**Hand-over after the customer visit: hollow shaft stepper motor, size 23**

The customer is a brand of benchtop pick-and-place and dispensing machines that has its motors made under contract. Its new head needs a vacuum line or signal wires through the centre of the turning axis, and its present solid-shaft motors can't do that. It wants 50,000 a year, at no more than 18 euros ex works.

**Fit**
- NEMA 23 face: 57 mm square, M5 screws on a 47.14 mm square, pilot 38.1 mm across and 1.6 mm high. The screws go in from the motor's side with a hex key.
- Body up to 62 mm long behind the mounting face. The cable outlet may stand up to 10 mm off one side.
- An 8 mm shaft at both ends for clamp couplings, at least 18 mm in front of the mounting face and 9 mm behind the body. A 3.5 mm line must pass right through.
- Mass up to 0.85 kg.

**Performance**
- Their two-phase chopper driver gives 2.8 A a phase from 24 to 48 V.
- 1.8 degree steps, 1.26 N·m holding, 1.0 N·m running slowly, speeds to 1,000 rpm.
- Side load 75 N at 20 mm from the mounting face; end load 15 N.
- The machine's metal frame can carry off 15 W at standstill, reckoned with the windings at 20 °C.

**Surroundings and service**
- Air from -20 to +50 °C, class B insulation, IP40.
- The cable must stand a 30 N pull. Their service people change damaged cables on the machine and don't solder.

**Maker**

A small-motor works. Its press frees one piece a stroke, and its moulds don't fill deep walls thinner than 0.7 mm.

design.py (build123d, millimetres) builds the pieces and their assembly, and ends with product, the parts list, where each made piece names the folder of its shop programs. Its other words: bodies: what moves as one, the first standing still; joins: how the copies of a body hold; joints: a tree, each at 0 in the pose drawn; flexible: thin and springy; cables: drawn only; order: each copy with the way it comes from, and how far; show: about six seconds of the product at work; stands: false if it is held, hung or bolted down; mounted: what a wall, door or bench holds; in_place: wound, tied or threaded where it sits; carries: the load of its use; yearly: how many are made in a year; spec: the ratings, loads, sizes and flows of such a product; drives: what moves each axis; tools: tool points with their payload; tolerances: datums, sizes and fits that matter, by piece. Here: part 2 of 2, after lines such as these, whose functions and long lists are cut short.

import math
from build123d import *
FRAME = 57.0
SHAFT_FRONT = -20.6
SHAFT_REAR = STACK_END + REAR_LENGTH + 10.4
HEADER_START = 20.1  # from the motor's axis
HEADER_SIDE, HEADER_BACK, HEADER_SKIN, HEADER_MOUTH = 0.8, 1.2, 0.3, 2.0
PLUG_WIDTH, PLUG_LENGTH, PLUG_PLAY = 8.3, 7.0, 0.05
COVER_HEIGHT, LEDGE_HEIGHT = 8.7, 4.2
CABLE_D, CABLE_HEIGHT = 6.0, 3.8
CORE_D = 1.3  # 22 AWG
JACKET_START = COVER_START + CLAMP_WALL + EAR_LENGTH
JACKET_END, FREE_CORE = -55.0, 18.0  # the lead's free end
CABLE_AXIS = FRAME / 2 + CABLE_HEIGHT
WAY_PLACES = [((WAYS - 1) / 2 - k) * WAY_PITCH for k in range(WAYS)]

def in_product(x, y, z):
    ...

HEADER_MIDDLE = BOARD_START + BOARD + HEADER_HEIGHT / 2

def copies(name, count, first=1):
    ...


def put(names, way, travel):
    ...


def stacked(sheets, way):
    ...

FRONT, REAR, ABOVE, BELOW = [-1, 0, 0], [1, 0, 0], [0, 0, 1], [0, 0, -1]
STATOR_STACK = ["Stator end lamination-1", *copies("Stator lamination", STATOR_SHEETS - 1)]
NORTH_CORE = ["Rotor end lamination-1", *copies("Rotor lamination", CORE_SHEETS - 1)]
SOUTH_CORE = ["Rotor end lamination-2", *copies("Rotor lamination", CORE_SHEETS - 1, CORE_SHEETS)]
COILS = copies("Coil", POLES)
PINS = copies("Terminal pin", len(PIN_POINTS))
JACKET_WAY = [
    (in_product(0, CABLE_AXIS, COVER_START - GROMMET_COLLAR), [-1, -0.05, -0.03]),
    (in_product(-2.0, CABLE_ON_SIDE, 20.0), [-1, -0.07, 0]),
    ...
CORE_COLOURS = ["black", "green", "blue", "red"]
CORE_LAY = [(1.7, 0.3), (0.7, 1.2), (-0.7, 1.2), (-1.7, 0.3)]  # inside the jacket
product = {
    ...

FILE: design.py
    # Supply: 24 to 48 V DC into an external two-phase chopper driver set to 2.8 A; the machine's stop circuit cuts that supply.
    # Phase A, 2.8 A, 0.9 ohm: driver bridge A, black core, way 1 of the 5 A plug, coils 1, 3, 5 and 7 in series, way 2, green core.
    # Phase B, 2.8 A, 0.9 ohm: driver bridge B, red core, way 4, coils 2, 4, 6 and 8 in series, way 3, blue core.
    # At the driver the 22 AWG cores end stripped, for its terminals. There is no brake, encoder, sensor or fan.
    "cables": [
        {"d": CABLE_D, "finish": "black rubber", "through": [["stator", point, way] for point, way in JACKET_WAY]},
        *[{"d": CORE_D, "finish": f"{colour} plastic", "through": [
            ["stator", in_product(x, CABLE_AXIS + y, JACKET_START), REAR],
            ["stator", in_product(place, HEADER_START + HEADER_BACK + PLUG_LENGTH, HEADER_MIDDLE), BELOW]]} for colour, (x, y), place in zip(CORE_COLOURS, CORE_LAY, WAY_PLACES)],
        *[{"d": CORE_D, "finish": f"{colour} plastic", "through": [
            ["stator", in_product(x, CABLE_AXIS + y, JACKET_END), FRONT],
            ["stator", in_product(place, CABLE_AXIS, JACKET_END - FREE_CORE), FRONT]]} for colour, (x, y), place in zip(CORE_COLOURS, CORE_LAY, WAY_PLACES)],
    ],
    "order": [
        {"group": "pinned insulator", "steps": [{"put": ["Rear insulator-1"]}, put(PINS, REAR, 10)]},
        {"group": "board", "steps": [{"put": ["Junction board-1"]}, put("Socket-1", REAR, 5)]},
        {"group": "wound stator", "steps": [
            *stacked(STATOR_STACK, REAR),
            put("Front insulator-1", FRONT, 25),  # once the stack is painted and its bore honed
            put("@pinned insulator", REAR, 25),
            {"put": COILS, "in_place": "wound"},  # the winder wraps each end on its pin, and a soldering robot's iron solders each wrap from the open bore
            put("@board", REAR, 15)]},
        {"group": "north core", "steps": stacked(NORTH_CORE, REAR)},
        {"group": "south core", "steps": stacked(SOUTH_CORE, FRONT)},
        {"group": "rotor", "steps": [
            {"put": ["Shaft-1"]},
            put("@north core", REAR, 60),  # both cores are pressed on in one fixture, whose two combs guide their teeth half a pitch apart, within 0.2 degree
            put("Magnet-1", REAR, 50),
            put("@south core", REAR, 45),  # turned over, its keys in the same keyway
            put("Spacer-1", REAR, 30),  # once the cores' teeth are ground true to the journals
            put(["Bearing inner ring-1", "Bearing outer ring-1"], FRONT, 40),
            put(["Bearing inner ring-2", "Bearing outer ring-2"], REAR, 30)]},
        {"group": "lead", "steps": [{"put": ["Cable end-1"]}, {"put": ["Grommet-1"], "in_place": "poured"}]},  # the melt fuses with the jacket
        {"put": ["Rear bell-1"]},
        put(["Insulating ring-1", "Wave washer-1"], FRONT, 20),
        put("Shim-1", FRONT, 20),
        put("@wound stator", FRONT, 25),
        put("@rotor", FRONT, 70),
        put("Front bell-1", FRONT, 40),
        put(copies("Tie screw", 4), FRONT, 60),
        put("Plug-1", ABOVE, 15),  # it comes crimped on the lead
        put("@lead", ABOVE, 15),
        put("Cable cover-1", ABOVE, 15),
        put(copies("Cover screw", 2), ABOVE, 15),
    ],
    "show": [
        *[{"move": {"shaft": angle}, "seconds": 0.6} for angle in (90, 180, 270, 360)],
        {"move": {"shaft": 900}, "seconds": 1.6, "steady": True},
        {"move": {"shaft": 0}, "seconds": 2},
    ],
    # In use four M5 bolts hold the flange to a metal frame, which takes the torque and most of the 15 W of heat
    "stands": False,
    "mounted": ["Front bell-1"],
    "spec": {"size": [SHAFT_REAR - SHAFT_FRONT, FRAME, FRAME + COVER_HEIGHT], "grams": 700, "volts": 48, "watts": 15, "ip": 40, "mates": [["Front bell-1", "NEMA 23"]],
             "loads": [{"on": "Shaft-1", "newtons": 75, "way": [0, 0, -1], "at": in_product(0, 0, -20)},
                       {"on": "Shaft-1", "newtons": 15, "way": REAR, "at": in_product(0, 0, SHAFT_FRONT)},
                       {"on": "Cable end-1", "newtons": 30, "way": FRONT, "at": JACKET_WAY[0][0]},
                       {"joint": "shaft", "newton_metres": 1.26}]},
}
